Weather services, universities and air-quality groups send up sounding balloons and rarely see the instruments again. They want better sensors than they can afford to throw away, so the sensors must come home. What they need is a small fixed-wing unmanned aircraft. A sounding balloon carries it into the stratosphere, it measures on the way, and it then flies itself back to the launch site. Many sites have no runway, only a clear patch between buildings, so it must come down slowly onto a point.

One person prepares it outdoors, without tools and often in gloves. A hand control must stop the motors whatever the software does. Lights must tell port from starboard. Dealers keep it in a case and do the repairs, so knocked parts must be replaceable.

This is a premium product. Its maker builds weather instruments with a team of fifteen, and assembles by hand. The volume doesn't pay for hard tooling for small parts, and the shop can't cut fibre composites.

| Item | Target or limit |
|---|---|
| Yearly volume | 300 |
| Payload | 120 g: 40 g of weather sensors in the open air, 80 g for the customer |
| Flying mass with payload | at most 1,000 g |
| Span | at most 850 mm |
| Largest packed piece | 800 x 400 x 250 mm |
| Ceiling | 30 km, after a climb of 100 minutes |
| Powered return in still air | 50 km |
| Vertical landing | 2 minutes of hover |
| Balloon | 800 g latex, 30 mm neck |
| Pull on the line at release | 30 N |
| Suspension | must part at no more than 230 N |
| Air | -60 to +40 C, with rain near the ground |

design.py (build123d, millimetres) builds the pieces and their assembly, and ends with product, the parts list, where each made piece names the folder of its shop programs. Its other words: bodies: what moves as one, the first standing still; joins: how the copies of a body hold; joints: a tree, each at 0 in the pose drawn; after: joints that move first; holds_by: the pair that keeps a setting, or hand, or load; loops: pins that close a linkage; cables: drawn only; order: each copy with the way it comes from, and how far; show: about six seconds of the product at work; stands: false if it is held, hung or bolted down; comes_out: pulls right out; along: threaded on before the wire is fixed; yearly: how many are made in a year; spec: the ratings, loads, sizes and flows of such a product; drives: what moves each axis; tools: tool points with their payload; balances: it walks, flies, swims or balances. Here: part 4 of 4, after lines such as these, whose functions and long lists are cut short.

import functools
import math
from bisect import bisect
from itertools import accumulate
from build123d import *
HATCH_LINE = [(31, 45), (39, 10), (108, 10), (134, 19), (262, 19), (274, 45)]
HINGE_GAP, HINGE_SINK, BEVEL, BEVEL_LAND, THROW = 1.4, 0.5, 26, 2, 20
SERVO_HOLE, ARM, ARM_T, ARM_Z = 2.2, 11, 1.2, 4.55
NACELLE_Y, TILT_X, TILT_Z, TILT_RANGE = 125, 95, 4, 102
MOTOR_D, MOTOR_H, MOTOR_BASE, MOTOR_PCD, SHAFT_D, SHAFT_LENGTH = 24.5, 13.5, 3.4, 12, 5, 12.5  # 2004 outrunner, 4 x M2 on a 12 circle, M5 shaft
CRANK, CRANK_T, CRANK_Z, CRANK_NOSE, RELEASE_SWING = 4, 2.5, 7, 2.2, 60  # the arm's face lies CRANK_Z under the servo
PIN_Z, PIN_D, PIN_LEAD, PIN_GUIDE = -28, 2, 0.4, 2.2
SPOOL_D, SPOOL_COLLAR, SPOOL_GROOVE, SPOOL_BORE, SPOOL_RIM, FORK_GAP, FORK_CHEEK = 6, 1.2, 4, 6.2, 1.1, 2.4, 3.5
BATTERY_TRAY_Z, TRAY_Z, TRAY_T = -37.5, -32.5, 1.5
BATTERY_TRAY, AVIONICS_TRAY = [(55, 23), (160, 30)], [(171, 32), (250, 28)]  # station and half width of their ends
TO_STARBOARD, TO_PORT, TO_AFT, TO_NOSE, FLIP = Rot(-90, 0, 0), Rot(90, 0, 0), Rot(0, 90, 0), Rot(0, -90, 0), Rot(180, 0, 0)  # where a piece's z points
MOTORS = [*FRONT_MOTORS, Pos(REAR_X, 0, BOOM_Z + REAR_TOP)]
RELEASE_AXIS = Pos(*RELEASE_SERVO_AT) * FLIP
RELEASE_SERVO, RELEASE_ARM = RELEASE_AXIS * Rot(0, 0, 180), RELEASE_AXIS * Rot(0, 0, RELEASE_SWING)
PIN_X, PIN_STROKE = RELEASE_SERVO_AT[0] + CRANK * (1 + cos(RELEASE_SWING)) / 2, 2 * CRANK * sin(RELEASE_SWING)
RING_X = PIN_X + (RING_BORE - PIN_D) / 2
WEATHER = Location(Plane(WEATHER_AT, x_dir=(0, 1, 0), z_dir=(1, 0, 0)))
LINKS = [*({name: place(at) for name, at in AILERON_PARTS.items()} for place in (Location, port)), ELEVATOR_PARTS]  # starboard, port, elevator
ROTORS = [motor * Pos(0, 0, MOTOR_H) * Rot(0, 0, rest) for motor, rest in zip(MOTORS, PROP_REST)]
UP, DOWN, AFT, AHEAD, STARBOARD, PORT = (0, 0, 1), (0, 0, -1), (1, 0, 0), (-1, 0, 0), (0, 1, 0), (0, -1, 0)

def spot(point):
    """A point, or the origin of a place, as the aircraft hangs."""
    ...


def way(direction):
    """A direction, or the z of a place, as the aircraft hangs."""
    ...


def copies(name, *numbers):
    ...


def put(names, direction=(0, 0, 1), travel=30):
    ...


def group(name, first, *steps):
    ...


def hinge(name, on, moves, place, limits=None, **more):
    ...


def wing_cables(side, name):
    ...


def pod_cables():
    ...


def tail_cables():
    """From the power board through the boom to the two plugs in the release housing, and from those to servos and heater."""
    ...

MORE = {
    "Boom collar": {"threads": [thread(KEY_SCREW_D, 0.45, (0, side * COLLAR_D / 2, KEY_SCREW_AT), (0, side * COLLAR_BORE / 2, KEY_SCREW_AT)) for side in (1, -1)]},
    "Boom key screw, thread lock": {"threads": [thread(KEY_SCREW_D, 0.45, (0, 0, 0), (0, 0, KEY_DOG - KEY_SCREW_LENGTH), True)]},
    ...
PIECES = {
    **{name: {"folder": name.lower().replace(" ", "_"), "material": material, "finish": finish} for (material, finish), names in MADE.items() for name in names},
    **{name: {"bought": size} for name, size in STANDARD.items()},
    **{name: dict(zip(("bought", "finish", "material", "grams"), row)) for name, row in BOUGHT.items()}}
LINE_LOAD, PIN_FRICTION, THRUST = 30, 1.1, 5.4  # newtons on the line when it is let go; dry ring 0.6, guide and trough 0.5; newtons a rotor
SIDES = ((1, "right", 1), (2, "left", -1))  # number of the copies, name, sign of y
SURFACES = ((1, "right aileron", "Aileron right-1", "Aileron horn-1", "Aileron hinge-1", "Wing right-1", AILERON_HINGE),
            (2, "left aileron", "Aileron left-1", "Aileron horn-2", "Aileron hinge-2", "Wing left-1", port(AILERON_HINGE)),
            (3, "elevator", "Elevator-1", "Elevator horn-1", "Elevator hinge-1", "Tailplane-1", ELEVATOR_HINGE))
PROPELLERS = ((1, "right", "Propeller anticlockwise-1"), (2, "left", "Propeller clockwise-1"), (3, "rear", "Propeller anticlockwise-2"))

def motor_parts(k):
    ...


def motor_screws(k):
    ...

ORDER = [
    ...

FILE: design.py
    {"put": ["@pack"], "path": [[15 * v for v in way(AFT)], [70 * v for v in way(UP)]]}, {"put": ["Battery strap-1"], "in_place": "threaded"}, put("Battery plug-1", UP, 50),
    group("hatch", "Hatch-1", put("Hatch tongue-1", DOWN), put(copies("Hatch magnet", 5, 6, 7, 8), DOWN)),
    {**put("@hatch", (1, 0, 0.35), 40), "turn": {"at": spot((HATCH_LINE[1][0], 0, HATCH_LINE[1][1])), "axis": way(PORT), "angle": 9}},
    {"put": ["Hatch strap-1"], "in_place": "wound"},
    group("balloon", "Neck plug-1", put("Balloon-1", AFT, 60), {"put": ["Neck binding-1"], "in_place": "wound"}),
    put("@balloon", AFT, 60), {"put": ["Line-1"], "in_place": "tied"}]

GLUED = {  # radio, receiver, speed controllers, servo plugs, bulkhead seal and heaters are stuck on with tape
    "Pod right-1": ["Pod left-1", *copies("Hatch magnet", 1, 2), "Wing socket right-1", "Radio-1", "Bulkhead seal-1", "Battery tray-1", "Avionics tray-1", "Boom socket-1", "Nose frame-1", "Deck cover-1"],
    "Pod left-1": [*copies("Hatch magnet", 3, 4), "Drain wick-1", "Wing socket left-1", "Speed controller-3", "Battery tray-1", "Avionics tray-1", "Boom socket-1", "Nose frame-1", "Deck cover-1"],
    "Hatch-1": ["Hatch tongue-1", *copies("Hatch magnet", 5, 6, 7, 8)],
    "Nose cap-1": ["Probe tube-1", "Air thermistor-1"],
    "Deck cover-1": ["Satellite receiver-1", "Aerial-1", "Arming switch-1"],
    "Battery heater-1": ["Battery-1", "Battery jacket-1"], "Boom collar-1": ["Boom socket-1"], "Wire potting-1": ["Pod right-1", "Pod left-1"],
    "Tailplane-1": ["Tailplane stiffener-1"], "Fin foot-1": ["Fin-1"], "Tail mount-1": ["Micro servo-3", "Boom-1"],
    "Release housing-1": ["Release plug-1", "Servo plug-5"], "Release servo-1": ["Release heater-1"], "Boom seal-1": ["Boom-1"],
    **{f"Wing {name}-1": [f"Root block {name}-1", f"Spar sleeve-{k}", f"Micro servo-{k}", f"Servo plug-{2 * k - 1}", f"Lens {name}-1", f"{'White' if sign > 0 else 'Red'} light board-1"] for k, name, sign in SIDES},
    **{f"Spar stop-{k}": [f"Spar sleeve-{k}"] for k, *_ in SIDES},
    **{f"Servo plug-{2 * k}": [f"Nacelle top {name}-1"] for k, name, _ in SIDES},
    **{f"Root block {name}-1": [f"Wing plug-{k}", f"Wing power plug-{k}"] for k, name, _ in SIDES},
    **{f"Wing socket {name}-1": [f"Wing receptacle-{k}", f"Wing power receptacle-{k}"] for k, name, _ in SIDES},
    **{f"Speed controller-{k}": [f"Nacelle bottom {name}-1"] for k, name, _ in SIDES},
    **{tape: [surface, fixed] for _, _, surface, _, tape, fixed, _ in SURFACES},
    **{horn_name: [surface, f"Horn plate-{k}"] for k, _, surface, horn_name, *_ in SURFACES},
    **{f"Horn plate-{k}": [surface] for k, _, surface, *_ in SURFACES}}

product = {
    "name": "Balloon-launched fixed-wing stratospheric UAV (tilt-rotor radiosonde aircraft)",
    "yearly": 300,
    "pieces": {name: {**piece, **MORE.get(name, {})} for name, piece in PIECES.items()},
    "bodies": {
        "frame": ["Pod right-1"],
        **{f"{name} cage": [f"Motor cage-{k}", f"Tilt servo output-{k}", f"Spline washer-{k}", f"Spline screw, thread lock-{k}", f"Pivot bearing outer-{k}", *motor_parts(k), *motor_screws(k)] for k, name, _ in SIDES},
        **{f"{name} rotor": [f"Motor bell-{k}", prop, f"Propeller nut-{k}"] for k, name, prop in PROPELLERS},
        **{name: [surface, horn_name, f"Horn plate-{k}"] for k, name, surface, horn_name, *_ in SURFACES},
        **{f"{name} arm": [f"Servo arm-{k}"] for k, name, *_ in SURFACES},
        **{f"{name} rod": [f"Pushrod-{k}", f"Clevis-{k}", f"Link pin-{k}"] for k, name, *_ in SURFACES},
        "release arm": ["Release arm-1", "Crank screw, thread lock-1"],
        "release pin": ["Release pin-1"],
        "balloon": ["Line ring-1", "Line-1", "Neck plug-1", "Neck binding-1", "Balloon-1"]},
    "joins": [
        *([one, other, "glue"] for one, others in GLUED.items() for other in others),
        *([f"Hatch magnet-{k}", f"Hatch magnet-{k + 4}", "magnet"] for k in (1, 2, 3, 4)),
        *([f"Root block {name}-1", f"Wing socket {name}-1", "snap"] for _, name, _ in SIDES),
        *([f"Link pin-{k}", f"Clevis-{k}", "press"] for k, *_ in SURFACES),
        *([f"Pivot bearing outer-{k}", f"Motor cage-{k}", "press"] for k, *_ in SIDES),
        ["Battery socket-1", "Power board-1", "solder"], ["Airspeed sensor-1", "Weather board-1", "solder"],
        ["Pitot hose-1", "Probe tube-1", "press"], ["Pitot hose-1", "Airspeed sensor-1", "press"],
        ["Battery plug-1", "Battery socket-1", "press"],  # its sprung contacts hold it, and a hand pulls it
        ["Rear mount-1", "Boom-1", "clamp"], ["Rear mount cap-1", "Boom-1", "clamp"], ["Cable tie-1", "Boom-1", "tie"], ["Cable tie-1", "Rear motor plug-1", "tie"],
        ["Hatch strap-1", "Pod right-1", "tie"], ["Battery strap-1", "Battery jacket-1", "tie"],  # drawn tight and shut by hook and loop
        ["Line-1", "Line ring-1", "tie"], ["Line-1", "Neck plug-1", "tie"], ["Neck binding-1", "Balloon-1", "tie"],
        ["Balloon-1", "Neck plug-1", "press"]],  # the binding squeezes the neck onto the plug
    "joints": [
        *(hinge(f"{name} tilt", "frame", f"{name} cage", Pos(TILT_X, sign * NACELLE_Y, TILT_Z) * TO_STARBOARD, [0, TILT_RANGE]) for _, name, sign in SIDES),
        *(hinge(f"{name} rotor", "frame" if k == 3 else f"{name} cage", f"{name} rotor", MOTORS[k - 1] * Pos(0, 0, MOTOR_H / 2)) for k, name, _ in PROPELLERS),
        *(joint for k, name, _, _, tape, _, frame in SURFACES for joint in (
            hinge(name, "frame", name, frame * TO_STARBOARD, [-THROW, THROW], flexes=tape),
            hinge(f"{name} servo", "frame", f"{name} arm", LINKS[k - 1]["arm"]),  # arm and rod swing only as far as the surface's throw asks
            hinge(f"{name} rod", f"{name} arm", f"{name} rod", LINKS[k - 1]["arm"] * Pos(ARM, 0, ARM_Z)))),
        hinge("release", "frame", "release arm", RELEASE_AXIS * FLIP, [0, 2 * RELEASE_SWING]),
        {"name": "release pin", "type": "slide", "on": "frame", "moves": "release pin", "at": spot((PIN_X, FORK_GAP, PIN_Z)), "axis": way(STARBOARD)},
        {"name": "balloon", "type": "slide", "on": "frame", "moves": "balloon", "at": spot((RING_X, 0, PIN_Z)), "axis": way(AFT), "range": [0, 300],
         "after": {"release": 2 * RELEASE_SWING}, "comes_out": True, "holds_by": "load"}],
    "loops": [
        *({"between": [f"{name} rod", name], "at": spot(LINKS[k - 1]["clevis"]), "axis": way(LINKS[k - 1]["pin"])} for k, name, *_ in SURFACES),
        {"between": ["release pin", "release arm"], "type": "slot", "at": spot(RELEASE_ARM * Pos(CRANK, 0, CRANK_Z + 1.4)), "axis": way(UP), "along": way(AFT)}],
    "drives": [
        *({"joint": f"{name} tilt", "by": [f"Tilt servo-{k}", f"Tilt servo output-{k}"], "rated": 0.3, "peak": 0.5, "speed": 500} for k, name, _ in SIDES),
        *({"joint": f"{name} rotor", "by": [f"Motor stator-{k}", f"Motor bell-{k}"], "rated": 0.03, "peak": 0.055, "speed": 144000} for k, name, _ in PROPELLERS),
        *({"joint": name, "by": [f"Micro servo-{k}", f"Servo arm-{k}"], "rated": 0.18, "peak": 0.36, "speed": 330} for k, name, *_ in SURFACES),
        {"joint": "release", "by": ["Release servo-1", "Release arm-1"], "rated": 0.16, "peak": 0.32, "speed": 330}],
    "tools": [{"on": "Weather board-1", "at": spot(WEATHER), "payload_kg": 0.04},  # of the 120 g, 40 ride in the nose and 80 behind the pack
              {"on": "Battery tray-1", "at": spot((BATTERY_TRAY[1][0] - 15, 0, BATTERY_TRAY_Z + TRAY_T)), "payload_kg": 0.08}],
    # Rails: the pack gives 14.8 V, 20 A in the hover and 40 A at peak, through its XT60 plug (the main isolator) to the power board's shunt.
    #   Each 20 A speed controller (12.1 A at peak) has a 15 A fuse and a 20 AWG pair: through an XT30 in each wing root, and straight to the rear one.
    #   The 8 W battery heater and the 2.5 W release heater have a fuse and a switch each.
    #   Three converters with a fuse each give 5 V: 4 A for the two tilt servos (2.9 A stalled); 4 A for the aileron, elevator and release servos and the lights (2.9 A);
    #   and 2 A, over the link cable, for autopilot, radio, receiver and weather board alone (0.5 A). Each servo has supply and return contacts of its own.
    # Each motor has three wires from its controller; each controller and servo a signal from an autopilot output, over the wing, link, tail and rear plugs.
    # The arming switch opens a gate in the three throttle lines, so it stops the motors whatever the processor does, as does a break in its lead; no drive has a brake.
    # The compass is read with the receiver's lead. Pitot, thermistor, humidity and pressure are read over a bus and a fused supply of their own.
    "cables": [*pod_cables(), *tail_cables(), *(run for _, name, sign in SIDES for run in wing_cables(sign, name))],
    "order": ORDER,
    "show": [
        {"light": True, "seconds": 0.3},
        {"move": {"release": 2 * RELEASE_SWING}, "seconds": 0.5},
        {"move": {"balloon": 300}, "seconds": 1},
        {"move": {"elevator": -THROW, "right aileron": THROW, "left aileron": -THROW, "right rotor": 720, "left rotor": -720}, "seconds": 1, "steady": True},
        {"move": {"elevator": THROW, "right aileron": -THROW, "left aileron": THROW, "right rotor": 1440, "left rotor": -1440}, "seconds": 1, "steady": True},
        {"move": {"elevator": 0, "right aileron": 0, "left aileron": 0, "right tilt": 90, "left tilt": 90, "right rotor": 2520, "left rotor": -2520, "rear rotor": 1080}, "seconds": 1.5, "steady": True},
        {"move": {"right tilt": TILT_RANGE, "left tilt": 78, "right rotor": 3240, "left rotor": -3240, "rear rotor": 1800}, "seconds": 1, "steady": True}],
    "stands": False,
    "balances": True,
    "spec": {
        "grams": 710,  # an estimate, without the balloon
        "volts": 14.8, "watts": 36, "run_hours": 0.67, "hot": {"Battery heater-1": 40, "Release heater-1": 40}, "celsius": [-60, 40], "use": "outdoor",
        "work": [{"drive": "release", "by": "motor", "out": "release pin", "travel": round(PIN_STROKE, 1), "newtons": LINE_LOAD * PIN_FRICTION, "rated": 160}],
        "loads": [{"on": "Release pin-1", "newtons": LINE_LOAD, "way": way(AFT), "at": spot((PIN_X, 0, PIN_Z))},
                  *({"on": prop, "newtons": THRUST, "way": way(MOTORS[k - 1]), "at": spot(ROTORS[k - 1])} for k, _, prop in PROPELLERS)]}}
